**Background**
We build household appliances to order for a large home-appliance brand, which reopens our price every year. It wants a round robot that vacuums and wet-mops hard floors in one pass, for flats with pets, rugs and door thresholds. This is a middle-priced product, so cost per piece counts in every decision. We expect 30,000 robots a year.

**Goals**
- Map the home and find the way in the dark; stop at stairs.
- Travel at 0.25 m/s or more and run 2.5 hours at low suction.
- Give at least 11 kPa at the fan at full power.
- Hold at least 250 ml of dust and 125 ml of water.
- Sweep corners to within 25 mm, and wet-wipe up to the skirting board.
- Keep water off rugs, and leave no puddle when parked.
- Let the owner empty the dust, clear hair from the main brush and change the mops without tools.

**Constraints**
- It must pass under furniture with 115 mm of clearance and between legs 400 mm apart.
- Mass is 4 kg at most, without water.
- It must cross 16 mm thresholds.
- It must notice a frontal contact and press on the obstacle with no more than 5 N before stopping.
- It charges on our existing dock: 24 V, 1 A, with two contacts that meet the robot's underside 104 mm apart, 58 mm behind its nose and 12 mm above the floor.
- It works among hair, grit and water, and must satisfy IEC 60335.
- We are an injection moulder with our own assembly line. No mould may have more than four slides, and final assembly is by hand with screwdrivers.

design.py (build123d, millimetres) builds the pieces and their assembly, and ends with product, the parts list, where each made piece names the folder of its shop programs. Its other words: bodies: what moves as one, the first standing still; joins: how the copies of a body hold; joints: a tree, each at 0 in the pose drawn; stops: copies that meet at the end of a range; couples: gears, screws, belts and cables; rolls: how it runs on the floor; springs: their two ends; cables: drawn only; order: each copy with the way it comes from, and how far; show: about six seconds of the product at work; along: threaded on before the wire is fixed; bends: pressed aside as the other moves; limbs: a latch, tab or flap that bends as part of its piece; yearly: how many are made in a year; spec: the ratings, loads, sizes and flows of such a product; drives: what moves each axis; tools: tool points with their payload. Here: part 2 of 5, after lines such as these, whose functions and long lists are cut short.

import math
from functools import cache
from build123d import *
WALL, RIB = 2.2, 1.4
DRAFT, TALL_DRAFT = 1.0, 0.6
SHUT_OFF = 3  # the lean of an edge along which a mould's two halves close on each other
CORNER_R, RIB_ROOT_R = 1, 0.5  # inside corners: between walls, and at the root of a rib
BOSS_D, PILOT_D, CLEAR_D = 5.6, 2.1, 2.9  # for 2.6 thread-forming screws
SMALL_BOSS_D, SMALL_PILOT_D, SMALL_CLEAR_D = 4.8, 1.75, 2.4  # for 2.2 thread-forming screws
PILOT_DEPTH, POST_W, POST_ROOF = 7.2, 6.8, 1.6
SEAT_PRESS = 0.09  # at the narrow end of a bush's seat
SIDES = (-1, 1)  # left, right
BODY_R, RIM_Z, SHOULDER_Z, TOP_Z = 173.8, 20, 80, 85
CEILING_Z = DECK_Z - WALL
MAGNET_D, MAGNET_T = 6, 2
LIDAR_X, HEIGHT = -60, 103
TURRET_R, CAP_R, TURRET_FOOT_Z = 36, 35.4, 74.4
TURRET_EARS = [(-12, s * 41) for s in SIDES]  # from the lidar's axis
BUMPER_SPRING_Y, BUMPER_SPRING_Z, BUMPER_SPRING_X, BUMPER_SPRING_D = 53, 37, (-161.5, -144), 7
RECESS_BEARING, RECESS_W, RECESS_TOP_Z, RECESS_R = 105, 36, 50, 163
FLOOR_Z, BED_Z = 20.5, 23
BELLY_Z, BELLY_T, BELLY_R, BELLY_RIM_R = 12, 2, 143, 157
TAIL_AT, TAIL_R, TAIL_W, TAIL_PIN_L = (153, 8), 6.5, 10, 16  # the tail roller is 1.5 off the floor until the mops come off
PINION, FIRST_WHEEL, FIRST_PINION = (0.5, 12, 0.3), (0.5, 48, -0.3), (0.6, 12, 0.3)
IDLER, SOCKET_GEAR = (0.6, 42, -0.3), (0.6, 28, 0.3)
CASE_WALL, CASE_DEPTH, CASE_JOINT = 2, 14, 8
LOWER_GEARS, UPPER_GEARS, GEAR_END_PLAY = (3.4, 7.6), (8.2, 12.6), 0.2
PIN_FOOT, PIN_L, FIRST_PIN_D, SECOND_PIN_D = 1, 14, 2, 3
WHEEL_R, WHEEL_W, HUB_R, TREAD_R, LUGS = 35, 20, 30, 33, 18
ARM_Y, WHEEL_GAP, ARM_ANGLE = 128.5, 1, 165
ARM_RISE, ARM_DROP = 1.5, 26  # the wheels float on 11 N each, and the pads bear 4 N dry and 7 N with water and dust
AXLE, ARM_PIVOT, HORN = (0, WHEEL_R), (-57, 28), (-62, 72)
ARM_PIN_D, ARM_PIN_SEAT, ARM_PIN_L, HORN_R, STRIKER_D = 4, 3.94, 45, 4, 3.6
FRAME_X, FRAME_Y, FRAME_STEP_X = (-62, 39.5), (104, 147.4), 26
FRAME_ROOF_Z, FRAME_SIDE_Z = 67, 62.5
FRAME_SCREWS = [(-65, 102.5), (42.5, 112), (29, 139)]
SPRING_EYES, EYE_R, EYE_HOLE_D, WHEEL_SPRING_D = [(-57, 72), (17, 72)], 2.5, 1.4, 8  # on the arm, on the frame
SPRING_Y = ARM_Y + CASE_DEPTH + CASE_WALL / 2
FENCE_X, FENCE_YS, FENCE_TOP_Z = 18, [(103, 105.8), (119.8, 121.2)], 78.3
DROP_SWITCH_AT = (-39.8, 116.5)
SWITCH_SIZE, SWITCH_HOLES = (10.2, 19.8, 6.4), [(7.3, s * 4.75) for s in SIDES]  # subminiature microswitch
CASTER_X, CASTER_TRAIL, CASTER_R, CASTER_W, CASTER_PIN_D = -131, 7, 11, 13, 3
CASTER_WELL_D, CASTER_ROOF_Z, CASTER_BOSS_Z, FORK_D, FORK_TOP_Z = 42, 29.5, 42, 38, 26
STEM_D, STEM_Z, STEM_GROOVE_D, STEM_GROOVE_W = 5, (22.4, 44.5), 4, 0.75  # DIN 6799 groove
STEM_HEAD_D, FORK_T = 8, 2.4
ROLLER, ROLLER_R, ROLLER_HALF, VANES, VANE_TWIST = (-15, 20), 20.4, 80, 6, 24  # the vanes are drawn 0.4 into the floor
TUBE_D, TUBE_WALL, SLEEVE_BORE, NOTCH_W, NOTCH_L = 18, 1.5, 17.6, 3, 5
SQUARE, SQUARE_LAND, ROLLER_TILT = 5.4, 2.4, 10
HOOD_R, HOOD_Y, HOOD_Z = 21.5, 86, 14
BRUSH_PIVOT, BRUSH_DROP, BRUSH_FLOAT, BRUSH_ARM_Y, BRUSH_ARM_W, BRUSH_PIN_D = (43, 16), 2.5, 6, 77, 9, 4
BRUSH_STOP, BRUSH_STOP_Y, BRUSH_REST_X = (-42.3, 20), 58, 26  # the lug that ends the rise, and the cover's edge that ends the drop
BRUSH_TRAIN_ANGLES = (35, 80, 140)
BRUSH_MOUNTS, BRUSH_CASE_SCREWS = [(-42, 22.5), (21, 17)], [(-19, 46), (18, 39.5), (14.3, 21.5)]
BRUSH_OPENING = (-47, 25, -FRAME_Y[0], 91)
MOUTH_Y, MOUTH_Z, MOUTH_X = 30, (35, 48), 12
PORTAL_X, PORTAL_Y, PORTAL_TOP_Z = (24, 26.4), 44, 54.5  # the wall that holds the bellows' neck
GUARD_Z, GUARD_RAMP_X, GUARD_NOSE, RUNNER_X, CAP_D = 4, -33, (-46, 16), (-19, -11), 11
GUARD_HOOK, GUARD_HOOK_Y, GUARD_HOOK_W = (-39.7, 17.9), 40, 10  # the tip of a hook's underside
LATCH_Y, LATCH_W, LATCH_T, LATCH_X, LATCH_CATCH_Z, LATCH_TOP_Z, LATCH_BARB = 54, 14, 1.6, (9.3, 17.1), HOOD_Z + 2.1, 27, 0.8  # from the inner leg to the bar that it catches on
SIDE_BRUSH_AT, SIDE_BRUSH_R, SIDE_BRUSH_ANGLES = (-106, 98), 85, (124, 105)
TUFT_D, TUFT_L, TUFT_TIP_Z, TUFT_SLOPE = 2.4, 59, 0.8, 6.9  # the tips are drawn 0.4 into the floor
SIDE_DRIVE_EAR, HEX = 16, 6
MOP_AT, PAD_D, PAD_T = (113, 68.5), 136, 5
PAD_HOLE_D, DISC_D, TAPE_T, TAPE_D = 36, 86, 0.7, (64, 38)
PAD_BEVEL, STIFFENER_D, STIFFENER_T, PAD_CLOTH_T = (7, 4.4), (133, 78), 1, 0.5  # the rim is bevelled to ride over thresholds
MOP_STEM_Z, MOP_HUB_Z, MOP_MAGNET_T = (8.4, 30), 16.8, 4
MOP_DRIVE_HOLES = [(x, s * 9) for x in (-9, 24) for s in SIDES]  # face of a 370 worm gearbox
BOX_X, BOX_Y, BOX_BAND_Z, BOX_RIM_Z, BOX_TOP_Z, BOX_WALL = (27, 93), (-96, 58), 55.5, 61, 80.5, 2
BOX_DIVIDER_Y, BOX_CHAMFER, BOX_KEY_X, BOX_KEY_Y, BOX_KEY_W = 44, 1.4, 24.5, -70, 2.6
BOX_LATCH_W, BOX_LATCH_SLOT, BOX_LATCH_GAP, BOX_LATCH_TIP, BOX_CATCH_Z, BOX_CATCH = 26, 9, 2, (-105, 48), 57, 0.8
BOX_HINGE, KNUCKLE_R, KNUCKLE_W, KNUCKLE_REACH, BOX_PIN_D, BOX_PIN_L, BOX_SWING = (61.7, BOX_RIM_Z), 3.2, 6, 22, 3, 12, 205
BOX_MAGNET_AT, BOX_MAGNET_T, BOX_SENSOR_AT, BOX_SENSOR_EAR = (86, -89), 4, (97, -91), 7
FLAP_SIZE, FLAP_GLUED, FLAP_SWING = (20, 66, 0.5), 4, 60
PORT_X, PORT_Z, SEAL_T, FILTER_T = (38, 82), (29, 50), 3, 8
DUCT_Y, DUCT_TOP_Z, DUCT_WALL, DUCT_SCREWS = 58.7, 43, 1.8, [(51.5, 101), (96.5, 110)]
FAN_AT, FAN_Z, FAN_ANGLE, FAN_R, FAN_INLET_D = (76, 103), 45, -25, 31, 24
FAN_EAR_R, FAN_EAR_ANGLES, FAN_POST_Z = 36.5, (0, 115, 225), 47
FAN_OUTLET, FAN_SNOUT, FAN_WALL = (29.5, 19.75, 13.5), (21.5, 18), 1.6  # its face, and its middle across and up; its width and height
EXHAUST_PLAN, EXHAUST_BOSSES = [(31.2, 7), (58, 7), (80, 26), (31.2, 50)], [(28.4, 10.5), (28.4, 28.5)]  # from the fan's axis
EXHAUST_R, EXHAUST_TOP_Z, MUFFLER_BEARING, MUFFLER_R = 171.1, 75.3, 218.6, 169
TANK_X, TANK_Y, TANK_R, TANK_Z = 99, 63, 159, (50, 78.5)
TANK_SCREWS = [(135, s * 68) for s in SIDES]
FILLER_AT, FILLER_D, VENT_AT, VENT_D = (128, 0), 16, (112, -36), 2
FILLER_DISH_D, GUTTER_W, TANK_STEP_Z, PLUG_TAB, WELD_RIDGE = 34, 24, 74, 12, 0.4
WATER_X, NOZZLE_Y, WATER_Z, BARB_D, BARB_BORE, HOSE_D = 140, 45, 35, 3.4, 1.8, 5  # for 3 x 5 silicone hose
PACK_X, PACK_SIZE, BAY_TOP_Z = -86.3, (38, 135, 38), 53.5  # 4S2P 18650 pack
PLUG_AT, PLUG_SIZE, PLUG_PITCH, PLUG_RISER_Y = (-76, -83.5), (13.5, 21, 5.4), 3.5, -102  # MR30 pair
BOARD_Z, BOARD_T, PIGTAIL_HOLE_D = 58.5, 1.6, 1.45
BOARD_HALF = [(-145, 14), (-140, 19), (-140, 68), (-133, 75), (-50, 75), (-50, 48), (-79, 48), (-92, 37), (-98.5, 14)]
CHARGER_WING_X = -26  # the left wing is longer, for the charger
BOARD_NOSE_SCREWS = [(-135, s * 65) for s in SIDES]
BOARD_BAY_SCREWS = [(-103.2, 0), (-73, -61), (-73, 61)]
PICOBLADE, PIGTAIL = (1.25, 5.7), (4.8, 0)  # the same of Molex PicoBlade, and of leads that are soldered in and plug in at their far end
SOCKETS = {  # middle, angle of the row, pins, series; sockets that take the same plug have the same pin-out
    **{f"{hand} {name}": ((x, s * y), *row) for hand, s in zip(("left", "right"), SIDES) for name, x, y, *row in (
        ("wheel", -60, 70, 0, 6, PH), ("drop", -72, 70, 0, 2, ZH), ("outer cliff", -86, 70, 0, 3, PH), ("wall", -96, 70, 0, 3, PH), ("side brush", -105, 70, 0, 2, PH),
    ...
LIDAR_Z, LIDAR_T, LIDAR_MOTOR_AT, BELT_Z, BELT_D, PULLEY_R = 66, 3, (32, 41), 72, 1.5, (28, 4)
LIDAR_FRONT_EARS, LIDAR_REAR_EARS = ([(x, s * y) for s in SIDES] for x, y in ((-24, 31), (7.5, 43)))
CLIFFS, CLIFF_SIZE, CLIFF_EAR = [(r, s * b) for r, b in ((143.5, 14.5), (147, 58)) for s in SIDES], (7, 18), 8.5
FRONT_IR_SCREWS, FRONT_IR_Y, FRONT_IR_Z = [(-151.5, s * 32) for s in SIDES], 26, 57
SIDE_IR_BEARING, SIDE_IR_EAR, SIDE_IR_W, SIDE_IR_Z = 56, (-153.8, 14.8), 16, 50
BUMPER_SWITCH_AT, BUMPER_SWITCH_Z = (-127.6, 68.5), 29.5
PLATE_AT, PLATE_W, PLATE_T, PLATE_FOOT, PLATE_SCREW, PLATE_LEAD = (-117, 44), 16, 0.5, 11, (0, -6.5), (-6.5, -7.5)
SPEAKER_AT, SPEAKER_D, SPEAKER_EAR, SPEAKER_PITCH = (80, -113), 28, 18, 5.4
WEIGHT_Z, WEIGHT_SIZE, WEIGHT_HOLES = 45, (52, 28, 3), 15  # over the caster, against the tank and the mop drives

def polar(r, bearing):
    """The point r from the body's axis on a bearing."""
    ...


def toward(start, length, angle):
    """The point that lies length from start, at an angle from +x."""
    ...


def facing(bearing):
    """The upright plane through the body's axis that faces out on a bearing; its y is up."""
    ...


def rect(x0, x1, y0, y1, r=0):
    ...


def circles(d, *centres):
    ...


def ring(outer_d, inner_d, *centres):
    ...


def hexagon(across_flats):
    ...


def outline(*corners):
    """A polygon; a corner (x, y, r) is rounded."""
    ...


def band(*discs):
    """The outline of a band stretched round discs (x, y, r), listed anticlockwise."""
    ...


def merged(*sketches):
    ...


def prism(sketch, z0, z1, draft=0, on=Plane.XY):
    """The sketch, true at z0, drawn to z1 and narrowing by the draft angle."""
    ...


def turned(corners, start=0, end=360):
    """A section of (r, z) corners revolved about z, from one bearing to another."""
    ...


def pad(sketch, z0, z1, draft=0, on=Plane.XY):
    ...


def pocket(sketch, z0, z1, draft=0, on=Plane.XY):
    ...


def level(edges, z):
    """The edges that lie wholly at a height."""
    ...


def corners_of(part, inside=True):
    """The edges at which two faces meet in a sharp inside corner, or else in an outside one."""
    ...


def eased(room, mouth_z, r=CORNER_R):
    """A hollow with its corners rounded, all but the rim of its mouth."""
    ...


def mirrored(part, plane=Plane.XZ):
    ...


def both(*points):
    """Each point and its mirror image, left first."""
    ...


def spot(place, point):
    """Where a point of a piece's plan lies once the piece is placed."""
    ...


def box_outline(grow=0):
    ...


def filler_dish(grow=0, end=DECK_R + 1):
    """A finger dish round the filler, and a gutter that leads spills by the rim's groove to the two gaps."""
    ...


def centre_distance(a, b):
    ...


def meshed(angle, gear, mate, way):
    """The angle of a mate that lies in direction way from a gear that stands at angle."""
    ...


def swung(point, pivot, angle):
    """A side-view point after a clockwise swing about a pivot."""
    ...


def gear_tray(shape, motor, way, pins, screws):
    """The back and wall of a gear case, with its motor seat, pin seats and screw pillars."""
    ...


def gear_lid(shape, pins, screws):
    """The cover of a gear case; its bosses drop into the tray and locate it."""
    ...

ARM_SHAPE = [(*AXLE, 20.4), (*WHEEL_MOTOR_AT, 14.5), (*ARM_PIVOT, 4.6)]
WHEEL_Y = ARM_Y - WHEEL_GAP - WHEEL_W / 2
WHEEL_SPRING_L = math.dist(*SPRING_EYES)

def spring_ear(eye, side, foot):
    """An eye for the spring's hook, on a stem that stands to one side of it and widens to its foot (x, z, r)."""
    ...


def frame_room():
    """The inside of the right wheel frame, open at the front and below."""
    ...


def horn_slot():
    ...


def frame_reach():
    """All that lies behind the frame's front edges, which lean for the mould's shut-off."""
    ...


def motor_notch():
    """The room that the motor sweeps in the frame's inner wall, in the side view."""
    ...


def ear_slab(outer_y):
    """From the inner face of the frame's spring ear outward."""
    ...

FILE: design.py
@cache
def make_right_frame():
    roof_x, stop_x = DROP_SWITCH_AT[0] - 2, swung(HORN, ARM_PIVOT, ARM_DROP)[0] + HORN_R
    side_view = merged(rect(-80, 0, 0, FRAME_ROOF_Z), circles(2 * WHEEL_R + 8.4, AXLE), rect(0, 50, 0, AXLE[1] + 10))
    switch_holes = [(DROP_SWITCH_AT[0] + x, DROP_SWITCH_AT[1] + y) for x, y in SWITCH_HOLES]
    block = prism(rect(*FRAME_X, FRAME_Y[0], ARM_Y + 2.6), BED_Z, CEILING_Z, TALL_DRAFT)
    with BuildPart() as p:
        add(block & prism(side_view, 0, -200, on=Plane.XZ))
        pad(rect(FRAME_X[0], FRAME_STEP_X, WHEEL_Y, FRAME_Y[1]), BED_Z, FRAME_SIDE_Z, TALL_DRAFT)
        add(frame_reach(), mode=Mode.INTERSECT)
        fillet(corners_of(p.part).filter_by_position(Axis.Y, ARM_Y, FRAME_Y[1]), CORNER_R)
        chamfer(p.edges().sort_by_distance((FRAME_X[0], FRAME_Y[1], AXLE[1]))[0], 1.2)  # clear of the fillet at the foot of the chassis wall
        pad(circles(BOSS_D + 1, *FRAME_SCREWS), BED_Z, BED_Z + PILOT_DEPTH + 1.5, DRAFT)
        pad(rect(FRAME_SCREWS[0][0], FRAME_X[0] + 1, FRAME_Y[0], FRAME_Y[0] + 1.6), BED_Z, BED_Z + 7, DRAFT)
        # Two fences keep the leads that cross the arch off the arm and the roller's drive
        add(block & prism(merged(*(rect(-FENCE_X, FENCE_X, *span) for span in FENCE_YS)), FRAME_ROOF_Z + 1, FENCE_TOP_Z, TALL_DRAFT))
        add(frame_room(), mode=Mode.SUBTRACT)
        pocket(motor_notch(), -FRAME_Y[0] + 1, -WHEEL_Y, on=Plane.XZ)
        # Open above the motor and the horn
        pocket(rect(-80, roof_x, FRAME_Y[0] - 1, ARM_Y + 5), FRAME_SIDE_Z - 3, CEILING_Z, -DRAFT)
        add(horn_slot(), mode=Mode.SUBTRACT)
        pocket(rect(-80, stop_x, ARM_Y - 0.6, ARM_Y + 5), FRAME_ROOF_Z - 2, CEILING_Z)
        # The two stops of the arm, the spring's ear and the switch bosses
        pad(rect(stop_x, -14, ARM_Y + 0.1, ARM_Y + 2.1), FRAME_ROOF_Z, HORN[1], TALL_DRAFT)
        pad(rect(0.6, 2.6, ARM_Y + 0.5, FRAME_Y[1] - 1.5), FRAME_SIDE_Z - 2, swung(AXLE, ARM_PIVOT, -ARM_RISE)[1] + ARM_SHAPE[0][2] + 0.05, DRAFT)
        add(prism(spring_ear(SPRING_EYES[1], 1, (FRAME_STEP_X - 4.5, FRAME_SIDE_Z, 3.8)), -WHEEL_Y, -FRAME_Y[1], on=Plane.XZ) & ear_slab(SPRING_Y + 1.1))
        pad(circles(SMALL_BOSS_D, *switch_holes), FRAME_ROOF_Z - 2, FRAME_ROOF_Z - 8, DRAFT)
        pocket(circles(SMALL_PILOT_D, *switch_holes), FRAME_ROOF_Z, FRAME_ROOF_Z - 8)
        pocket(circles(PILOT_D, *FRAME_SCREWS), BED_Z, BED_Z + PILOT_DEPTH)
        pocket(circles(ARM_PIN_SEAT, ARM_PIVOT), -FRAME_Y[0] + 1, -FRAME_Y[1] - 1, on=Plane.XZ)
    return p.part


def make_left_frame():
    return mirrored(make_right_frame())


def coil(outer, wire, length):
    with BuildPart() as p:
        pad(ring(outer, outer - 2 * wire), 0, length)
    return p.part


WHEEL_SPRING_WIRE, WHEEL_SPRING_COILS, WHEEL_SPRING_FREE = 0.9, 34, 44  # 14 N, and 5 N at full drop
BUMPER_SPRING_WIRE, BUMPER_SPRING_COILS, BUMPER_SPRING_FREE = 0.5, 8, 21.5  # 1 N, and 2 N at full travel


def make_wheel_spring():
    return coil(WHEEL_SPRING_D, WHEEL_SPRING_WIRE, WHEEL_SPRING_L)


def make_bumper_spring():
    return coil(BUMPER_SPRING_D, BUMPER_SPRING_WIRE, BUMPER_SPRING_X[1] - BUMPER_SPRING_X[0])


# ---------------------------------------------------------------- caster

CHEEK_Y = CASTER_W / 2 + 0.5
CASTER_PIN_L = 20


def make_caster_fork():
    """Its cheeks are skids that lift the roller onto a threshold."""
    under = FORK_TOP_Z - FORK_T
    with BuildPart() as p:
        add(turned([(0, under), (FORK_D / 2, under), (FORK_D / 2 - 0.2, FORK_TOP_Z, 1), (4.9, FORK_TOP_Z), (4.8, CASTER_ROOF_Z - 1), (0, CASTER_ROOF_Z - 1)]))
        side_view = band((CASTER_TRAIL - 2, 7, 3), (CASTER_TRAIL, CASTER_R, 4.5), (12, under - 1, 2), (-13.8, under - 1, 2), (-13.5, 17, 2))
        for s in SIDES:
            add(prism(rect(-20, 20, s * CHEEK_Y, s * (CHEEK_Y + 2.9)), under, 0, TALL_DRAFT) & prism(side_view, -20, 20, on=Plane.XZ))
        pocket(circles(STEM_D - 0.08), under, CASTER_ROOF_Z)
        pocket(circles(CASTER_PIN_D, (CASTER_TRAIL, CASTER_R)), -20, 20, on=Plane.XZ)
    return p.part


def make_caster_roller():
    half, r = CASTER_W / 2, CASTER_R
    upper = [(r - 0.2, half / 2), (r - 1.2, half, 1), (r - 3, half), (r - 3.2, 1.2), (3.8, 1.2), (3.6, half), (CASTER_PIN_D / 2 + 0.15, half)]
    with BuildPart() as p:
        add(turned([(r, 0), *upper, (CASTER_PIN_D / 2 + 0.08, 0), *[(c[0], -c[1], *c[2:]) for c in reversed(upper)]]))
    return p.part


def make_tail_roller():
    half, r = TAIL_W / 2, TAIL_R
    upper = [(r - 0.2, half / 2), (r - 1, half), (CASTER_PIN_D / 2 + 0.15, half)]
    with BuildPart() as p:
        add(turned([(r, 0), *upper, (CASTER_PIN_D / 2 + 0.08, 0), *[(x, -z) for x, z in reversed(upper)]]))
        for s in SIDES:
            pocket(ring(9.2, 6.4), s * half, s * 1.2, DRAFT)
    return p.part


STEM_GROOVE_Z = CASTER_BOSS_Z + 0.1


def make_caster_stem():
    """Its head holds the fork against the washer."""
    head = FORK_TOP_Z - FORK_T
    r, (foot, top), groove = STEM_D / 2, STEM_Z, STEM_GROOVE_D / 2
    with BuildPart() as p:
        add(turned([(0, foot), (STEM_HEAD_D / 2, foot), (STEM_HEAD_D / 2, head), (r, head), (r, STEM_GROOVE_Z), (groove, STEM_GROOVE_Z), (groove, STEM_GROOVE_Z + STEM_GROOVE_W),
                    (r, STEM_GROOVE_Z + STEM_GROOVE_W), (r, top - 0.5), (r - 0.5, top), (0, top)]))
    return p.part


# ---------------------------------------------------------------- roller unit

IDLER_AT = toward(ROLLER, centre_distance(IDLER, SOCKET_GEAR), BRUSH_TRAIN_ANGLES[0])
BRUSH_FIRST_AT = toward(IDLER_AT, centre_distance(FIRST_PINION, IDLER), BRUSH_TRAIN_ANGLES[1])
BRUSH_MOTOR_AT = toward(BRUSH_FIRST_AT, centre_distance(PINION, FIRST_WHEEL), BRUSH_TRAIN_ANGLES[2])
IDLER_ANGLE = meshed(0, SOCKET_GEAR, IDLER, BRUSH_TRAIN_ANGLES[0])
BRUSH_FIRST_ANGLE = meshed(IDLER_ANGLE, IDLER, FIRST_PINION, BRUSH_TRAIN_ANGLES[1])
BRUSH_PINION_ANGLE = meshed(BRUSH_FIRST_ANGLE, FIRST_WHEEL, PINION, BRUSH_TRAIN_ANGLES[2])
BRUSH_SHAPE = [(*ROLLER, 12), (*BRUSH_CASE_SCREWS[2], 3.8), (*BRUSH_CASE_SCREWS[1], 3.8), (*BRUSH_FIRST_AT, 15.2), (*BRUSH_MOTOR_AT, 14.2)]
BRUSH_PINS = [(BRUSH_FIRST_AT, FIRST_PIN_D), (IDLER_AT, SECOND_PIN_D)]
SOCKET_BUSH, SOCKET_WAIST = (10, 13, 8), 3.8
HOOD_INSIDE_Y = HOOD_Y - WALL
BRUSH_ARM_Z = (HOOD_Z + (BRUSH_PIVOT[0] - BRUSH_REST_X) * math.tan(math.radians(BRUSH_DROP)),
               FLOOR_Z - 0.3 - (BRUSH_PIVOT[0] - BRUSH_OPENING[1]) * math.tan(math.radians(BRUSH_FLOAT)))
HOOD_PARTING_Z = BRUSH_PIVOT[1] - 0.2
BRUSH_PIN_Y = BRUSH_ARM_Y + 8.5
BEARING_Y, ROLLER_BEARING = ROLLER_HALF + 2.4, (3, 7, 3)  # 683
LIP_X, LIP_L = (ROLLER[0] + 16.7, ROLLER[0] + 20), 136  # its foot
LIP_SECTION = [(LIP_X[0], GUARD_Z + 1), (LIP_X[0], GUARD_Z), (LIP_X[1] + 1.5, 1), (LIP_X[1] + 2, 1.7), (LIP_X[1] - 1.2, GUARD_Z), (LIP_X[1], GUARD_Z), (LIP_X[1], GUARD_Z + 1)]


def make_brush_case():
    with BuildPart() as p:
        gear_tray(BRUSH_SHAPE, BRUSH_MOTOR_AT, BRUSH_TRAIN_ANGLES[2], BRUSH_PINS, BRUSH_CASE_SCREWS)
        pad(circles(SOCKET_BUSH[1] + 3.6, ROLLER), CASE_WALL, SOCKET_BUSH[2] - 0.4, DRAFT)
        pad(band((*BRUSH_MOUNTS[0], 3), (ROLLER[0] - 8, ROLLER[1] - 1, 6)), 0, CASE_WALL)
        pad(band((*BRUSH_MOUNTS[1], 3), (BRUSH_MOUNTS[1][0] - 12, BRUSH_MOUNTS[1][1] + 2, 3.5)), 0, CASE_WALL)
        for end in (0, SOCKET_BUSH[2]):  # the seat is drawn both ways from its waist, so that it grips at the middle
            pocket(circles(SOCKET_BUSH[1] - SEAT_PRESS, ROLLER), SOCKET_WAIST, end, -TALL_DRAFT)
        pocket(merged(circles(CLEAR_D, *BRUSH_MOUNTS), circles(SMALL_CLEAR_D, *BRUSH_CASE_SCREWS)), 0, CASE_WALL)
    return p.part


def make_brush_cover():
    with BuildPart() as p:
        gear_lid(BRUSH_SHAPE, BRUSH_PINS, BRUSH_CASE_SCREWS)
        pad(ring(7, 3, ROLLER), CASE_DEPTH, UPPER_GEARS[1] + GEAR_END_PLAY)
    return p.part


def arch(r):
    """The side view of a round hood over the roller, with legs that splay for draft."""
    return band((*ROLLER, r), (ROLLER[0], -60, r + 1.4)) & rect(-80, 80, HOOD_Z, 80)


def hood_room():
    """The roller's chamber, with the slots for its two ends."""
    ends = prism(rect(-80, 80, -HOOD_INSIDE_Y, HOOD_INSIDE_Y), HOOD_Z, 60, TALL_DRAFT)
    return eased(prism(arch(HOOD_R), -HOOD_Y, HOOD_Y, on=Plane.XZ) & ends, HOOD_Z) + prism(arch(CAP_D / 2 + 0.1), -HOOD_Y - 3, HOOD_Y + 3, on=Plane.XZ)


def mouth(grow=0):
    return rect(-MOUTH_Y - grow, MOUTH_Y + grow, MOUTH_Z[0] - grow, MOUTH_Z[1] + grow, 4 + grow)


def pair(x0, x1, y, width):
    """A rectangle on each side, y from the middle."""
    return merged(*(rect(x0, x1, s * y - width / 2, s * y + width / 2) for s in SIDES))


def make_brush_housing():
    front, rear = ROLLER[0] - HOOD_R - 1, ROLLER[0] + HOOD_R + 1
    with BuildPart() as p:
        pad(arch(HOOD_R + WALL), -HOOD_Y, HOOD_Y, on=Plane.XZ)
        add(prism(rect(-80, 80, -HOOD_Y - 5, HOOD_Y), HOOD_Z, 60, TALL_DRAFT), mode=Mode.INTERSECT)
        add(prism(mouth(1.8), MOUTH_X, ROLLER[0] - 4, -TALL_DRAFT, Plane.YZ) & prism(rect(ROLLER[0] - WALL, 80, -HOOD_Y, HOOD_Y), MOUTH_Z[0] - 4, 60, DRAFT))
        fillet(corners_of(p.part), CORNER_R)
        # Lugs for the guard's hooks, loops for its latches, and the lugs that end the rise
        pad(pair(GUARD_HOOK[0] - 1.5, front, GUARD_HOOK_Y, GUARD_HOOK_W + 2), HOOD_PARTING_Z, GUARD_HOOK[1] - 0.1)
        pad(pair(rear, LATCH_X[1] + 3, LATCH_Y, LATCH_W + 5.6), HOOD_Z, HOOD_Z + 2)
        pocket(pair(LATCH_X[0] - 0.4, LATCH_X[1], LATCH_Y, LATCH_W + 0.8), HOOD_Z, HOOD_Z + 2)
        pad(pair(BRUSH_STOP[0], front, BRUSH_STOP_Y, 8), HOOD_PARTING_Z, BRUSH_STOP[1], DRAFT)
        # Pivot arms with their ribs and pins
        pad(pair(rear, BRUSH_PIVOT[0] + 2.5, BRUSH_ARM_Y + 2 - BRUSH_ARM_W / 2, BRUSH_ARM_W), *BRUSH_ARM_Z, DRAFT)
        rib = outline((rear - 0.5, BRUSH_ARM_Z[1]), (BRUSH_OPENING[1] - 2, BRUSH_ARM_Z[1]), (BRUSH_OPENING[1] - 2, BRUSH_ARM_Z[1] + 1), (rear - 2, 27))
        add(prism(rib, -HOOD_Y, HOOD_Y, on=Plane.XZ) & prism(pair(0, 40, BRUSH_ARM_Y + 2 - BRUSH_ARM_W / 2, WALL), BRUSH_ARM_Z[1], 40, DRAFT))
        for s in SIDES:
            pad(circles(BRUSH_PIN_D, BRUSH_PIVOT), s * (BRUSH_ARM_Y + 1), s * BRUSH_PIN_Y, on=Plane.XZ)
        # Blocks for the gear case's screws
        for x, z in BRUSH_MOUNTS:
            pad(rect(x - 3, x + 3 + 2 * (x < 0), -HOOD_Y - 1, -BRUSH_ARM_Y - 1), z - 3, z + 2.8, DRAFT)
        pad(rect(front, BRUSH_MOUNTS[1][0], -HOOD_Y - 1, -HOOD_INSIDE_Y + 0.4), HOOD_Z, HOOD_Z + 4.5, DRAFT)
        pocket(rect(-80, 80, -HOOD_Y - 2, -HOOD_Y), HOOD_Z, 60)
        pocket(circles(PILOT_D, *BRUSH_MOUNTS), HOOD_Y, HOOD_Y - PILOT_DEPTH + 0.4, on=Plane.XZ)
        add(hood_room(), mode=Mode.SUBTRACT)
        pocket(mouth(), MOUTH_X, ROLLER[0], TALL_DRAFT, Plane.YZ)
    return p.part


RAMP_SLOPE = (GUARD_NOSE[1] - GUARD_Z) / (GUARD_RAMP_X - GUARD_NOSE[0])
RAMP_WALL = 2 * math.hypot(1, RAMP_SLOPE)  # measured upright


def ramp_x(z, above=0):
    """Where the guard's ramp, or a face above it, reaches a height."""
    return GUARD_RAMP_X - (z - GUARD_Z - above) / RAMP_SLOPE


def across_guard(side_view, plan, upper_draft=DRAFT):
    """A side view, as wide as a plan that is drawn both ways from the parting."""
    return prism(outline(*side_view), -HOOD_Y, HOOD_Y, on=Plane.XZ) & (prism(plan, HOOD_Z, -1, DRAFT) + prism(plan, HOOD_Z, 30, upper_draft))


def guard_room(grow=0):
    """The inside of the guard's trough."""
    top, floor = HOOD_R + 0.2 + grow, GUARD_Z + 2 - grow
    knee = (ramp_x(9.5, RAMP_WALL - 1.5 * grow), 9.5)
    side_view = outline((ramp_x(floor, RAMP_WALL - 1.5 * grow), floor), (ROLLER[0] + top - 2.2, floor), (ROLLER[0] + top, HOOD_Z), (ROLLER[0] - top - grow / 2, HOOD_Z), knee)
    end = HOOD_Y - WALL + grow
    return prism(side_view, -HOOD_Y, HOOD_Y, on=Plane.XZ) & prism(rect(-80, 80, -end, end), HOOD_Z, 0, DRAFT)


def hook_windows():
    """The steel that forms the hooks' undersides reaches through the ramp."""
    return prism(pair(GUARD_HOOK[0] - 1.7, GUARD_HOOK[0] + 0.3, GUARD_HOOK_Y, GUARD_HOOK_W - 3), GUARD_HOOK[1], GUARD_Z, -SHUT_OFF)


def latch_gap():
    """The inside of a latch's hairpin, from the guard's wall to the tab."""
    inner, outer = LATCH_X[0] + LATCH_T, LATCH_X[1] - 0.2 - LATCH_T
    return [(LATCH_X[0] - 2.6, GUARD_Z + 4), (inner, HOOD_Z), (inner + 0.3, LATCH_TOP_Z - LATCH_T, 1), (outer - 1, LATCH_TOP_Z - LATCH_T, 1), (outer - 0.1, HOOD_Z + 2), (outer + 0.05, GUARD_Z + 1)]


def make_guard():
    """Its ramp reaches above the belly at full drop, and its two runners ride on the floor. It hooks on at the front; 5 N on each of two tabs at the rear frees it."""
    (nose_x, nose_z), (hook_x, hook_z), (leg, bar), catch, end = GUARD_NOSE, GUARD_HOOK, LATCH_X, LATCH_CATCH_Z, HOOD_Y - 0.2
    with BuildPart() as p:
        add(across_guard([(GUARD_RAMP_X, GUARD_Z), (ROLLER[0] + HOOD_R - 0.2, GUARD_Z), (ROLLER[0] + HOOD_R + WALL, HOOD_Z), (ramp_x(HOOD_Z, RAMP_WALL), HOOD_Z),
                          (ramp_x(nose_z + 1.4, RAMP_WALL), nose_z + 1.4), (nose_x, nose_z + 1.4), GUARD_NOSE], rect(-80, 80, -end, end)))
        runner = [(ramp_x(HOOD_Z), HOOD_Z), (RUNNER_X[0], 0, 12), (RUNNER_X[1], 0, 12), (ROLLER[0] + HOOD_R - 0.2, GUARD_Z), (ROLLER[0] + HOOD_R - 0.2, HOOD_Z)]
        add(across_guard(runner, pair(-80, 80, end - 1.3, 2.6)))
        add(guard_room(), mode=Mode.SUBTRACT)
        pocket(rect(ROLLER[0] - 15.5, ROLLER[0] + 15.5, -ROLLER_HALF - 2.6, ROLLER_HALF + 2.6, 2), GUARD_Z, GUARD_Z + 2)
        pocket(rect(LIP_X[0] - 0.05, LIP_X[1] + 0.05, -LIP_L / 2 - 0.3, LIP_L / 2 + 0.3), GUARD_Z, GUARD_Z + 1)
        # The saddle under the bearing cap
        pad(rect(ROLLER[0] - CAP_D / 2 + 0.5, ROLLER[0] + CAP_D / 2 - 0.5, HOOD_INSIDE_Y + 0.1, end), HOOD_Z, HOOD_Z + 2.8)
        pocket(circles(CAP_D + 0.2, ROLLER), -HOOD_INSIDE_Y + 1, -HOOD_Y, on=Plane.XZ)
        # Two rigid hooks behind the ramp
        hook = [(hook_x - 4, HOOD_Z + 0.5), (hook_x - 1.7, HOOD_Z - 1), (hook_x - 1.7, hook_z), GUARD_HOOK, (hook_x, hook_z + 1), (hook_x - 1, hook_z + 2), (hook_x - 3.9, hook_z + 2)]
        add(across_guard(hook, pair(-80, 0, GUARD_HOOK_Y, GUARD_HOOK_W - 3.2)))
        add(hook_windows(), mode=Mode.SUBTRACT)
        # Two hairpin latches, which a threshold presses tighter
        latch = [*latch_gap(), (bar - 0.35, GUARD_Z + 1), (bar - 0.2, catch), (bar + LATCH_BARB, catch), (bar + LATCH_BARB, catch + 0.5), (bar - 0.5, catch + 3),
                 (bar - 1.2, LATCH_TOP_Z, 2.4), (leg + 0.3, LATCH_TOP_Z, 2.4), (leg, HOOD_Z), (leg - 1.6, HOOD_Z)]
        add(across_guard(latch, pair(0, 40, LATCH_Y, LATCH_W), SHUT_OFF))
    return p.part


def make_guard_lip():
    """An extruded rubber blade in a groove of the guard; it trails, and narrows the gap to the floor."""
    with BuildPart() as p:
        pad(outline(*LIP_SECTION), -LIP_L / 2, LIP_L / 2)
    return p.part


# The bellows' faces as (x, distance outside the mouth): a collar, two folds 0.6 thick, a neck and a flange
BELLOWS_X, FOLD, FOLD_WALL, NECK = (MOUTH_X - 4.5, BOX_X[0] + 1.6), (1.55, 5.45), 1.1, 0.7
FOLD_XS = [MOUTH_X + 0.6 + 2.6 * k for k in range(5)]
FOLDS = list(zip(FOLD_XS, (*FOLD, *FOLD, NECK)))
BELLOWS_INSIDE = [(BELLOWS_X[0], FOLD[0]), *FOLDS, (BELLOWS_X[1], NECK)]
BELLOWS_OUTSIDE = [(x, grow + FOLD_WALL) for x, grow in BELLOWS_INSIDE]


def bellows_form(stations):
    with BuildPart() as p:
        loft([Pos(0, 0, x) * mouth(grow) for x, grow in stations], ruled=True)
    return p.part


def make_bellows():
    """Stretched over the housing's mouth. Its neck lies in the chassis, and the dust box presses its flange; the folds take the float with about 1 N at the roller."""
    with BuildPart() as p:
        add(bellows_form(BELLOWS_OUTSIDE))
        pad(mouth(5), PORTAL_X[1] - 0.1, BELLOWS_X[1])
        add(bellows_form(BELLOWS_INSIDE), mode=Mode.SUBTRACT)
    return p.part


def make_roller_tube():
    """The notch in its end takes the drive plug's key."""
    with BuildPart() as p:
        pad(ring(TUBE_D, TUBE_D - 2 * TUBE_WALL), 0, 2 * ROLLER_HALF)
        pocket(band((0, 2 * ROLLER_HALF - NOTCH_L + NOTCH_W / 2, NOTCH_W / 2), (0, 2 * ROLLER_HALF + NOTCH_W, NOTCH_W / 2)), 0, TUBE_D, on=Plane.YZ)
    return p.part


def vane_sleeve(hand):
    with BuildSketch() as section:
        with PolarLocations(0, VANES):
            Polygon((9, -1.1), (ROLLER_R, -0.6), (ROLLER_R, 0.6), (9, 1.1), align=None)
    with BuildPart() as p:
        pad(ring(TUBE_D + 3.2, SLEEVE_BORE), 0, ROLLER_HALF)
        add([Solid.extrude_linear_with_rotation(vane, (0, 0, 0), (0, 0, ROLLER_HALF), hand * VANE_TWIST) for vane in section.faces()])
    return p.part


def make_left_vanes():
    return vane_sleeve(1)


def make_right_vanes():
    return vane_sleeve(-1)


def roller_plug():
    """A flange on the tube's end, and a cored spigot that is glued into it."""
    bore = TUBE_D / 2 - TUBE_WALL
    add(turned([(0, 2), (TUBE_D / 2 + 2, 2), (TUBE_D / 2 + 2, 0), (bore - 0.06, 0), (bore - 0.12, -6), (bore - 0.4, -7.5), (bore - 1.7, -7.5), (bore - 1.9, 0), (0, 0)]))


def make_drive_plug():
    """Its square has a short land and a tapered nose, so that the roller tilts out of the socket."""
    socket = HOOD_Y - ROLLER_HALF
    square, tip = rect(-SQUARE / 2, SQUARE / 2, -SQUARE / 2, SQUARE / 2, 0.8), socket + 6
    with BuildPart() as p:
        roller_plug()
        pad(rect(TUBE_D / 2 - TUBE_WALL - 0.6, TUBE_D / 2 - 0.35, 0.1 - NOTCH_W / 2, NOTCH_W / 2 - 0.1), 0, NOTCH_W / 2 - NOTCH_L + 0.1)
        pad(circles(8.6), 2, socket - 0.9, DRAFT)
        pad(square, socket + SQUARE_LAND, socket - 0.9, -TALL_DRAFT)
        pad(square, socket + SQUARE_LAND, tip, ROLLER_TILT)
        pocket(circles(4.6), 0, 3.8, 2)
        pocket(circles(2.4), 3.8, tip - 2, DRAFT)
    return p.part


def make_end_plug():
    with BuildPart() as p:
        roller_plug()
        pad(circles(6.6), 0, -7.5, DRAFT)
        pad(circles(4.2), 2, BEARING_Y - ROLLER_HALF)
        pocket(circles(ROLLER_BEARING[0]), BEARING_Y - ROLLER_HALF, -6)
    return p.part


def make_bearing_cap():
    seat, flange = ROLLER_BEARING[1] / 2 - 0.02, HOOD_INSIDE_Y - BEARING_Y - 0.2
    with BuildPart() as p:
        add(turned([(seat + 0.3, 0), (8, 0), (8, flange), (CAP_D / 2, flange), (CAP_D / 2 - 0.1, 6.5, 0.8), (0, 6.5), (0, 5), (2.7, 5), (2.8, ROLLER_BEARING[2]), (seat, ROLLER_BEARING[2]), (seat, 0.3)]))
    return p.part


# ---------------------------------------------------------------- side brushes and mops

TUFT_PLANE = Plane((SIDE_BRUSH_R, 0, TUFT_TIP_Z), x_dir=(0, 1, 0), z_dir=(-math.cos(math.radians(TUFT_SLOPE)), 0, math.sin(math.radians(TUFT_SLOPE))))
TUFT_PLACES = [Rot(0, 0, 120 * k) * TUFT_PLANE.location for k in range(3)]
SIDE_HUB_R, SIDE_HUB_SEAT_Z = 12, 13


def tuft_z(r):
    """The height of a side brush arm's centre line."""
    return TUFT_TIP_Z + (SIDE_BRUSH_R - r) * math.tan(math.radians(TUFT_SLOPE))


def make_tuft():
    with BuildPart() as p:
        pad(circles(TUFT_D), 0, TUFT_L)
    return p.part


def make_side_brush():
    """A soft hub whose three arms are moulded over the bristle tufts."""
    with BuildPart() as p:
        add(turned([(0, 7), (SIDE_HUB_R - 1, 7), (SIDE_HUB_R, tuft_z(SIDE_HUB_R)), (SIDE_HUB_R - 0.8, 12.5), (5.8, 14), (5.5, FLOOR_Z - 1), (0, FLOOR_Z - 1)]))
        for place in TUFT_PLACES:
            pad(circles(4.2), TUFT_L - 10, SIDE_BRUSH_R - 9, -0.8, Plane(place))
            pocket(circles(TUFT_D), 0, TUFT_L, on=Plane(place))
        pocket(hexagon(HEX + 0.05), SIDE_HUB_SEAT_Z, FLOOR_Z, -TALL_DRAFT)
        pocket(merged(circles(6), ring(2 * SIDE_HUB_R - 5, 9.2)), 7, SIDE_HUB_SEAT_Z - 2, 2)
        pocket(circles(2.7), 7, SIDE_HUB_SEAT_Z)
    return p.part


DISC_Z = PAD_T + 2 * TAPE_T
MOP_STEM_GROOVE = (MOP_STEM_Z[0] + 2.5, 2.5, 5.6)  # from, width, diameter


@cache
def make_mop_stem():
    """A cold-headed hexagon; the groove keys it in the disc."""
    (foot, top), (groove, width, d) = MOP_STEM_Z, MOP_STEM_GROOVE
    with BuildPart() as p:
        pad(hexagon(HEX), foot, top)
        add(turned([(0, foot), (4, foot), (4, groove), (d / 2, groove), (d / 2, groove + width), (4, groove + width), (4, top - 1.6), (2.4, top), (0, top)]), mode=Mode.INTERSECT)
    return p.part


def make_mop_disc():
    """Water drips into its ring trough and runs through the slots to the pad."""
    top, r, boss = DISC_Z + 2, DISC_D / 2, PAD_HOLE_D / 2 - 0.3
    with BuildPart() as p:
        add(turned([(0, DISC_Z), (boss - 1.6, DISC_Z), (boss - 1.4, 2.5), (boss - 0.2, 2.5), (boss, DISC_Z), (r - 2, DISC_Z), (r - 1.9, PAD_T + STIFFENER_T), (r - 0.1, PAD_T + STIFFENER_T), (r, DISC_Z),
                    (r - 0.2, top + 2), (r - 1.7, top + 2), (r - 1.8, top), (5.9, top), (5.7, MOP_HUB_Z), (0, MOP_HUB_Z)]))
        pad(ring(60, 57.2), top, top + 2)
        with BuildSketch() as ribs:
            with PolarLocations(17.2, 6):
                Rectangle(24, RIB)
        pad(ribs.sketch, top, top + 1.8)
        with BuildSketch() as slots:
            with PolarLocations(35.8, 12):
                SlotOverall(13, 6, rotation=90)
        pocket(slots.sketch, DISC_Z, top)
        add(make_mop_stem(), mode=Mode.SUBTRACT)
    return p.part


def pad_sole():
    """From the hole to the rim."""
    (wide, high), hole, rim = PAD_BEVEL, PAD_HOLE_D / 2, PAD_D / 2
    return [(hole, high), (hole + wide, 0), (rim - wide, 0), (rim, high)]


def make_pad():
    with BuildPart() as p:
        add(turned([*pad_sole(), (PAD_D / 2, PAD_T), (PAD_HOLE_D / 2, PAD_T)]))
    return p.part


def make_pad_stiffener():
    """Sewn into the pad: it takes the disc's pressure out to the rim."""
    return sleeve(STIFFENER_D[1], STIFFENER_D[0], STIFFENER_T)


def make_pad_cloth():
    """The pad's back, where it stands out round the disc."""
    return sleeve(DISC_D + 1, PAD_D, PAD_CLOTH_T)


# ---------------------------------------------------------------- dust box, fan duct and tank

GASKET_T, GASKET_GAP = 1.5, 1
BOX_LID_Z = BOX_RIM_Z + GASKET_GAP
BOX_MIDDLE, HANDLE_Y = sum(BOX_X) / 2, sum(BOX_Y) / 2
BOX_INSIDE = 0.1 - 1 - BOX_WALL  # from the outline, at the rim
BOX_LATCH_Y = BOX_Y[0] - BOX_LATCH_GAP


def box_room():
    """The two chambers, on either side of the divider."""
    room = prism(box_outline(BOX_INSIDE), BOX_RIM_Z, BED_Z + BOX_WALL, TALL_DRAFT)
    return eased(room - prism(rect(0, 120, BOX_DIVIDER_Y - 1.2, BOX_DIVIDER_Y + 1.2), BED_Z + BOX_WALL, BOX_RIM_Z, TALL_DRAFT), BOX_RIM_Z)


def port(grow=0):
    """Where the clean air leaves the box."""
    return rect(PORT_X[0] - grow, PORT_X[1] + grow, PORT_Z[0] - grow, PORT_Z[1] + grow, 2 + grow)


def knuckles(side_view, reach, bore):
    """Two knuckles, whose outer faces lie reach from the middle."""
    for s in SIDES:
        span = (BOX_MIDDLE + s * reach, BOX_MIDDLE + s * (reach - KNUCKLE_W))
        plan = rect(*span, 0, 80)
        add(prism(merged(circles(2 * KNUCKLE_R, BOX_HINGE), side_view), *span, on=Plane.YZ) & (prism(plan, BOX_RIM_Z, 50, TALL_DRAFT) + prism(plan, BOX_RIM_Z, 75, TALL_DRAFT)))
        pocket(circles(bore, BOX_HINGE), *span, on=Plane.YZ)

def make_dust_box():
    """It holds 300 ml under the filter; behind a divider the clean air comes down to the port. The chamfer at its foot leads it past the two seals."""
    y, z = BOX_HINGE
    with BuildPart() as p:
        pad(box_outline(-1), BOX_BAND_Z, BED_Z, TALL_DRAFT)
        chamfer(p.edges().group_by(Axis.Z)[0], BOX_CHAMFER)
        pad(box_outline(), BOX_RIM_Z, BOX_BAND_Z, TALL_DRAFT)
        pad(rect(BOX_KEY_X, BOX_X[0] + 3.3, BOX_KEY_Y - BOX_KEY_W / 2, BOX_KEY_Y + BOX_KEY_W / 2), BOX_RIM_Z, BED_Z + BOX_CHAMFER + 0.6, TALL_DRAFT)
        tip = BOX_LATCH_Y - 0.25 - BOX_CATCH
        lug = outline((BOX_Y[0] + 1, BOX_CATCH_Z), (tip, BOX_CATCH_Z), (tip, BOX_CATCH_Z + 0.6), (BOX_LATCH_Y + 0.4, BOX_RIM_Z), (BOX_Y[0] + 1, BOX_RIM_Z))
        add(prism(lug, 0, 100, on=Plane.YZ) & prism(rect(BOX_MIDDLE - BOX_LATCH_SLOT / 2 + 1, BOX_MIDDLE + BOX_LATCH_SLOT / 2 - 1, -120, 0), BOX_CATCH_Z, BOX_RIM_Z, DRAFT))
        knuckles(outline((BOX_Y[1] - 1, z), (BOX_Y[1] - 1, BOX_BAND_Z), (BOX_Y[1], BOX_BAND_Z), toward(BOX_HINGE, KNUCKLE_R, -60), (y, z)), KNUCKLE_REACH, BOX_PIN_D)
        add(box_room(), mode=Mode.SUBTRACT)
        pad(circles(MAGNET_D + 3.4, BOX_MAGNET_AT), BED_Z + BOX_WALL, BED_Z + BOX_MAGNET_T + 1.8, TALL_DRAFT)
        pocket(circles(MAGNET_D + 0.2, BOX_MAGNET_AT), BED_Z, BED_Z + BOX_MAGNET_T + 0.2, TALL_DRAFT)
        pocket(mouth(), BOX_X[0], BOX_MIDDLE, on=Plane.YZ)
        pocket(port(), -BOX_DIVIDER_Y - 4, -BOX_Y[1], on=Plane.XZ)
    return p.part


def make_box_flap():
    """Glued above the mouth: the air lifts it, and it keeps the dust in when the box is carried."""
    return slab(FLAP_SIZE)


def finger_wells(grow=0):
    return merged(*(rect(BOX_MIDDLE - 12 - grow, BOX_MIDDLE + 12 + grow, HANDLE_Y + s * (4 - grow), HANDLE_Y + s * (19 + grow), 4 + grow) for s in SIDES))


def latch_slot():
    """Its sides lean for the mould's shut-off; its back follows the lid's wall."""
    sides = prism(rect(BOX_MIDDLE - BOX_LATCH_SLOT / 2, BOX_MIDDLE + BOX_LATCH_SLOT / 2, -120, 0), BOX_CATCH_Z - 0.05, BOX_TOP_Z, -SHUT_OFF)
    return sides & prism(rect(*BOX_X, -120, BOX_Y[0] + 0.03), BOX_CATCH_Z - 0.05, BOX_TOP_Z, -TALL_DRAFT)


def latch_width():
    """The latch tapers from its tab to its root."""
    return prism(rect(BOX_MIDDLE - BOX_LATCH_W / 2, BOX_MIDDLE + BOX_LATCH_W / 2, -120, 0), BOX_LATCH_TIP[1], BOX_TOP_Z, SHUT_OFF)


def lid_room():
    return eased(prism(box_outline(-BOX_WALL), BOX_LID_Z, BOX_TOP_Z - BOX_WALL, TALL_DRAFT), BOX_LID_Z)


def make_box_lid():
    """A hinged cap that carries the filter, with the clean air above it. The bar between its two wells is the handle; 6 N on the tab lifts the latch off its lug."""
    roof, seat, (tip_y, tip_z), outer = BOX_TOP_Z - BOX_WALL, BOX_LID_Z + FILTER_T, BOX_LATCH_TIP, BOX_LATCH_Y - BOX_WALL
    with BuildPart() as p:
        pad(box_outline(), BOX_LID_Z, BOX_TOP_Z, TALL_DRAFT)
        latch = outline((BOX_Y[0] + 1, BOX_TOP_Z), (outer, BOX_TOP_Z, 1.5), (outer - 0.3, tip_z + 6), (tip_y, tip_z + 1.3), (tip_y + 1.3, tip_z), (BOX_LATCH_Y - 0.3, tip_z + 5.3),
                        (BOX_LATCH_Y, roof, 0.6), (BOX_Y[0] + 1, roof))
        add(prism(latch, 0, 100, on=Plane.YZ) & latch_width())
        add(latch_slot(), mode=Mode.SUBTRACT)
        knuckles(outline((BOX_Y[1] - 1, BOX_LID_Z), (BOX_HINGE[0], BOX_LID_Z), toward(BOX_HINGE, KNUCKLE_R, 45), (BOX_Y[1] - 1, seat)), KNUCKLE_REACH - KNUCKLE_W - 0.3, BOX_PIN_D + 0.2)
        add(lid_room(), mode=Mode.SUBTRACT)
        add(eased(prism(finger_wells(1.8), roof, seat + 0.5, 2), roof, CORNER_R + 1.8))
        fillet(level(corners_of(p.part), roof).filter_by_position(Axis.Y, *BOX_Y), CORNER_R)
        add(eased(prism(finger_wells(), BOX_TOP_Z, seat + 2.3, 2), BOX_TOP_Z), mode=Mode.SUBTRACT)
        # Ribs on which the suction seats the filter
        pad(merged(*(rect(x - s * 1.2, x - s * 5.5, y - RIB / 2, y + RIB / 2) for s, x in zip(SIDES, BOX_X) for y in (-85, -45, 5, 42))), roof, seat, DRAFT)
    return p.part


def make_box_gasket():
    (front, rear), (left, right), inset = BOX_X, BOX_Y, 0.2 - BOX_INSIDE
    with BuildPart() as p:
        pad(box_outline(-0.1), 0, GASKET_T)
        for span in ((left + inset, BOX_DIVIDER_Y - 1.5), (BOX_DIVIDER_Y + 1.5, right - inset)):
            pocket(rect(front + inset, rear - inset, *span, 3), 0, GASKET_T)
    return p.part


def duct_body(inset=0):
    """The riser behind the box's port and the plenum under the fan."""
    riser = prism(rect(PORT_X[0] - 4.5 + inset, PORT_X[1] + 4.5 - inset, DUCT_Y - 5, FAN_AT[1] - FAN_R - 0.6 - inset, 3), BED_Z, PORT_Z[1] + 4.5 - inset, TALL_DRAFT)
    plenum = prism(rect(FAN_AT[0] - 22 + inset, FAN_AT[0] + 18 - inset, DUCT_Y + 3 + inset, FAN_AT[1] + 21 - inset, 6 - inset), BED_Z, DUCT_TOP_Z - inset, TALL_DRAFT)
    return (riser + plenum) & prism(rect(0, 200, DUCT_Y + inset, 200), BED_Z, CEILING_Z, TALL_DRAFT)


def duct_room():
    return eased(duct_body(DUCT_WALL), BED_Z, DUCT_WALL / 2)


def make_fan_duct():
    with BuildPart() as p:
        add(duct_body())
        fillet(corners_of(p.part), DUCT_WALL / 2)
        pad(circles(BOSS_D + 1, *DUCT_SCREWS), BED_Z, BED_Z + PILOT_DEPTH + 1.5, DRAFT)
        add(duct_room(), mode=Mode.SUBTRACT)
        pocket(port(), -DUCT_Y, -DUCT_Y - 3, on=Plane.XZ)
        finger_guard = Pos(*FAN_AT) * merged(rect(-FAN_R, FAN_R, -RIB / 2, RIB / 2), rect(-RIB / 2, RIB / 2, -FAN_R, FAN_R))
        pocket(circles(FAN_INLET_D + 2, FAN_AT) - finger_guard, DUCT_TOP_Z, DUCT_TOP_Z - 3)
        pocket(circles(PILOT_D, *DUCT_SCREWS), BED_Z, BED_Z + PILOT_DEPTH)
    return p.part


def make_duct_seal():
    with BuildPart() as p:
        pad(port(3.6) - port(), 0, SEAL_T)
    return p.part


def make_fan_seal():
    return coil(FAN_INLET_D + 11, 4.5, SEAL_T)


FAN_PLAN = Pos(*FAN_AT) * Rot(0, 0, FAN_ANGLE)


def fan_outlet(grow=0):
    """The bore of the fan's snout, seen along it."""
    (_, y, z), (w, h) = FAN_OUTLET, (side / 2 - FAN_WALL + grow for side in FAN_SNOUT)
    return rect(y - w, y + w, FAN_Z + z - h, FAN_Z + z + h, 1 + grow)


def exhaust_reach(inset=0):
    """The inside of the rear wall, seen from the fan."""
    return prism(circles(2 * (EXHAUST_R - inset), spot(FAN_PLAN.inverse(), (0, 0))), BED_Z, CEILING_Z, TALL_DRAFT)


def exhaust_body(inset=0):
    """From the fan's snout to the rear wall."""
    with BuildSketch() as plan:
        add(outline(*EXHAUST_PLAN))
        if inset:
            offset(amount=-inset)
    body = prism(plan.sketch, BED_Z, EXHAUST_TOP_Z - inset, TALL_DRAFT)
    return (eased(body, BED_Z, inset / 2) if inset else body) & exhaust_reach()


def make_exhaust_duct():
    """It widens the fan's 270 mm2 to the muffler's 1800, and opens only on the grille."""
    with BuildPart() as p:
        add(exhaust_body())
        pad(circles(BOSS_D + 1, *EXHAUST_BOSSES), BED_Z, BED_Z + PILOT_DEPTH + 1.5, DRAFT)
        add(exhaust_body(DUCT_WALL), mode=Mode.SUBTRACT)
        pocket(fan_outlet(), FAN_OUTLET[0], EXHAUST_PLAN[0][0] + 3, on=Plane.YZ)
        pocket(circles(PILOT_D, *EXHAUST_BOSSES), BED_Z, BED_Z + PILOT_DEPTH)
    return p.part


def make_exhaust_seal():
    with BuildPart() as p:
        pad(fan_outlet(3.2) - fan_outlet(), 0, SEAL_T)
    return p.part


MUFFLER_SIZE, PACK_PAD_SIZE = (36, EXHAUST_TOP_Z - DUCT_WALL - BED_Z, 4), (18, 110, 2)


def slab(size, r=1):
    with BuildPart() as p:
        pad(rect(-size[0] / 2, size[0] / 2, -size[1] / 2, size[1] / 2, r), 0, size[2])
    return p.part


def make_muffler():
    return slab(MUFFLER_SIZE)


def make_battery_pad():
    return slab(PACK_PAD_SIZE)


def tank_outline(inset=0):
    with BuildSketch() as s:
        Circle(TANK_R - inset)
        add(rect(TANK_X + inset, 200, inset - TANK_Y, TANK_Y - inset), mode=Mode.INTERSECT)
        fillet(s.vertices(), 6 - inset)
    return s.sketch


TANK_FOOT_Z = TANK_Z[0] + 2 + WELD_RIDGE - 0.05  # as it stands on the ridge, before that melts


def tank_step(grow=0):
    """The tank's top is sunk under the deck's dish and gutter."""
    with BuildSketch() as plan:
        add(filler_dish(2.8 + grow, BODY_R))
        fillet(plan.vertices().filter_by_position(Axis.X, FILLER_AT[0], TANK_R), 5 - grow)
    return eased(prism(plan.sketch, TANK_STEP_Z - grow, CEILING_Z, -DRAFT), CEILING_Z, CORNER_R + grow)


def tank_room():
    return eased(prism(tank_outline(2), TANK_FOOT_Z, TANK_Z[1] - 2, TALL_DRAFT) - tank_step(2), TANK_FOOT_Z)


def make_tank():
    top = TANK_Z[1]
    with BuildPart() as p:
        add(eased(prism(tank_outline(), TANK_FOOT_Z, top, TALL_DRAFT), TANK_FOOT_Z, CORNER_R + 2))
        add(tank_step(), mode=Mode.SUBTRACT)
        add(tank_room(), mode=Mode.SUBTRACT)
        pad(circles(FILLER_D + 3.6, FILLER_AT), TANK_STEP_Z, top, DRAFT)
        fillet(corners_of(p.part), RIB_ROOT_R)
        pocket(circles(FILLER_D, FILLER_AT), top, TANK_STEP_Z - 2, TALL_DRAFT)
        pocket(circles(VENT_D, VENT_AT), top, top - 2)
    return p.part


def make_tank_base():
    """Its tongue locates the tank for ultrasonic welding, and the ridge under the tank's wall starts the melt."""
    foot = TANK_Z[0]
    with BuildPart() as p:
        pad(merged(tank_outline(), *(band((x, y, 4), (x, y * 0.85, 7)) for x, y in TANK_SCREWS)), foot, foot + 2)
        pad(tank_outline(2.1) - tank_outline(3.3), foot + 2, foot + 3.9)
        pad(tank_outline(0.65) - tank_outline(1.35), foot + 2, foot + 2 + WELD_RIDGE, 35)
        pad(circles(BARB_D, (WATER_X, 0)), foot, foot - 5, DRAFT)
        pocket(merged(circles(BARB_BORE, (WATER_X, 0)), circles(CLEAR_D, *TANK_SCREWS)), foot - 5, foot + 2)
    return p.part


def make_filler_seal():
    """Between the tank and the deck's dish, so that no spill gets inside."""
    return coil(FILLER_D + 14, 4.8, SEAL_T)


def plug_tab():
    """The underside of the plug's tab, in the side view."""
    rim = FILLER_D / 2 + 3
    return [(rim - 3, 0.6), (rim, 0.6), (rim + 3, 2.5), (rim + PLUG_TAB, 2.5)]


def make_tank_plug():
    """It seals on one bead; its tab stands 3 clear of the gutter."""
    r = FILLER_D / 2
    with BuildPart() as p:
        add(turned([(0, 2), (r + 3, 2, 0.6), (r + 3, 0), (r - 0.15, 0), (r - 0.15, -1.8), (r + 0.25, -2.6), (r + 0.25, -3.8), (r - 0.6, -5.5), (r - 1.6, -5.5), (r - 1.7, 0), (0, 0)]))
        side_view = outline(*plug_tab(), *((x, z + 1.4) for x, z in reversed(plug_tab())))
        add(prism(side_view, -PLUG_TAB, PLUG_TAB, on=Plane.XZ) & prism(rect(0, r + 3 + PLUG_TAB, -PLUG_TAB / 2, PLUG_TAB / 2, 3), 0, 5))
    return p.part


def make_counterweight():
    with BuildPart() as p:
        add(slab(WEIGHT_SIZE, 4))
        with GridLocations(2 * WEIGHT_HOLES, 0, 2, 1):
            Hole(1.6, WEIGHT_SIZE[2])
    return p.part


PLATE_RISE = FLOOR_Z - BELLY_Z


def make_charging_plate():
    """Bent twice: the contact face below, the screwed foot above."""
    t = PLATE_T
    section = outline((PLATE_W, 0), (PLATE_W, t), (t, t, t), (t, PLATE_RISE, 2 * t), (-PLATE_FOOT, PLATE_RISE), (-PLATE_FOOT, PLATE_RISE - t), (0, PLATE_RISE - t, t), (0, 0, 2 * t))
    with BuildPart() as p:
        pad(section, -PLATE_W / 2, PLATE_W / 2, on=Plane.YZ)
        pocket(circles(CLEAR_D, PLATE_SCREW), 0, PLATE_RISE)
    return p.part


def board_corners():
    rear = max(x for x, _ in BOARD_HALF)
    return [*BOARD_HALF, *((CHARGER_WING_X if x == rear else x, -y) for x, y in reversed(BOARD_HALF))]


def make_main_board():
    with BuildPart() as p:
        pad(outline(*board_corners()), 0, BOARD_T)
        pocket(circles(CLEAR_D, *BOARD_NOSE_SCREWS, *BOARD_BAY_SCREWS), 0, BOARD_T)
        leads = [toward(at, (k - (count - 1) / 2) * series[0], angle) for at, angle, count, series in SOCKETS.values() if series == PIGTAIL for k in range(count)]
        pocket(circles(PIGTAIL_HOLE_D, *leads), 0, BOARD_T)
    return p.part


# ---------------------------------------------------------------- chassis and bottom cover

SIDE_DRIVES = [Pos(x, y, BED_Z) * Rot(0, 0, math.degrees(math.atan2(-y, -x))) for x, y in both(SIDE_BRUSH_AT)]
MOP_DRIVES = [Pos(x, y, BED_Z) * Rot(0, 0, -math.copysign(90, y)) for x, y in both(MOP_AT)]
CLIFF_PLACES = [Pos(*polar(r, bearing)) * Rot(0, 0, bearing) for r, bearing in CLIFFS]
SIDE_IR_PLACES = [Rot(0, 0, -s * SIDE_IR_BEARING) * Pos(0, 0, SIDE_IR_Z) * Rot(90 + 90 * s, 0, 0) for s in SIDES]
FAN_PLACE = FAN_PLAN * Pos(0, 0, FAN_Z)
LIDAR_PLACE = Pos(LIDAR_X, 0, 0)
RECESS = facing(RECESS_BEARING)

GEARMOTOR_SCREWS = [spot(at, (0, s * SIDE_DRIVE_EAR)) for at in SIDE_DRIVES for s in SIDES] + [spot(at, hole) for at in MOP_DRIVES for hole in MOP_DRIVE_HOLES]
CLIFF_SCREWS = [spot(at, (CLIFF_EAR, 0)) for at in CLIFF_PLACES]
SIDE_IR_SCREWS = [spot(at, SIDE_IR_EAR) for at in SIDE_IR_PLACES]
FAN_SCREWS = [spot(FAN_PLACE, toward((0, 0), FAN_EAR_R, a)) for a in FAN_EAR_ANGLES]
LIDAR_FRONT_SCREWS, LIDAR_REAR_SCREWS, TURRET_SCREWS = ([spot(LIDAR_PLACE, ear) for ear in ears] for ears in (LIDAR_FRONT_EARS, LIDAR_REAR_EARS, TURRET_EARS))
BUMPER_SWITCH_SCREWS = both(*((BUMPER_SWITCH_AT[0] + x, BUMPER_SWITCH_AT[1] + y) for x, y in SWITCH_HOLES))
PLATE_SCREWS, PLATE_LEADS = (both((PLATE_AT[0] + x, PLATE_AT[1] + y)) for x, y in (PLATE_SCREW, PLATE_LEAD))
SPEAKER_SCREWS = [(SPEAKER_AT[0] + s * SPEAKER_EAR, SPEAKER_AT[1]) for s in SIDES]
WEIGHT_SCREWS = both((CASTER_X, WEIGHT_HOLES))
EXHAUST_SCREWS = [spot(FAN_PLAN, boss) for boss in EXHAUST_BOSSES]
BOX_SENSOR_SCREW = (BOX_SENSOR_AT[0] + BOX_SENSOR_EAR, BOX_SENSOR_AT[1])
BRUSH_STOP_Z = swung(BRUSH_STOP, BRUSH_PIVOT, BRUSH_FLOAT)[1]
NOZZLES = both((WATER_X, NOZZLE_Y))
BAY_ROOF_Z = BAY_TOP_Z + WALL

# Posts are short bosses on hollow pedestals: centres, the face that they stand on, their top
POSTS = [(BOARD_NOSE_SCREWS, BED_Z, BOARD_Z), (LIDAR_REAR_SCREWS, BED_Z, LIDAR_Z), (LIDAR_FRONT_SCREWS, BAY_ROOF_Z, LIDAR_Z), (TURRET_SCREWS, BAY_ROOF_Z, TURRET_FOOT_Z),
         (FRONT_IR_SCREWS, BED_Z, FRONT_IR_Z - 1), (SIDE_IR_SCREWS, BED_Z, SIDE_IR_Z - 1), (FAN_SCREWS, BED_Z, FAN_POST_Z), (TANK_SCREWS, BED_Z, TANK_Z[0])]


def bay_plan(grow=0):
    x, y = PACK_SIZE[0] / 2 + 0.8 + grow, PACK_SIZE[1] / 2 + 1 + grow
    return rect(PACK_X - x, PACK_X + x, -y, y, 1.5 + grow)


def plug_plan(grow=0):
    (x, y), (w, length, _) = PLUG_AT, PLUG_SIZE
    return rect(x - w / 2 - grow, x + w / 2 + grow, y - length / 2 - grow, y + length / 2 + grow)
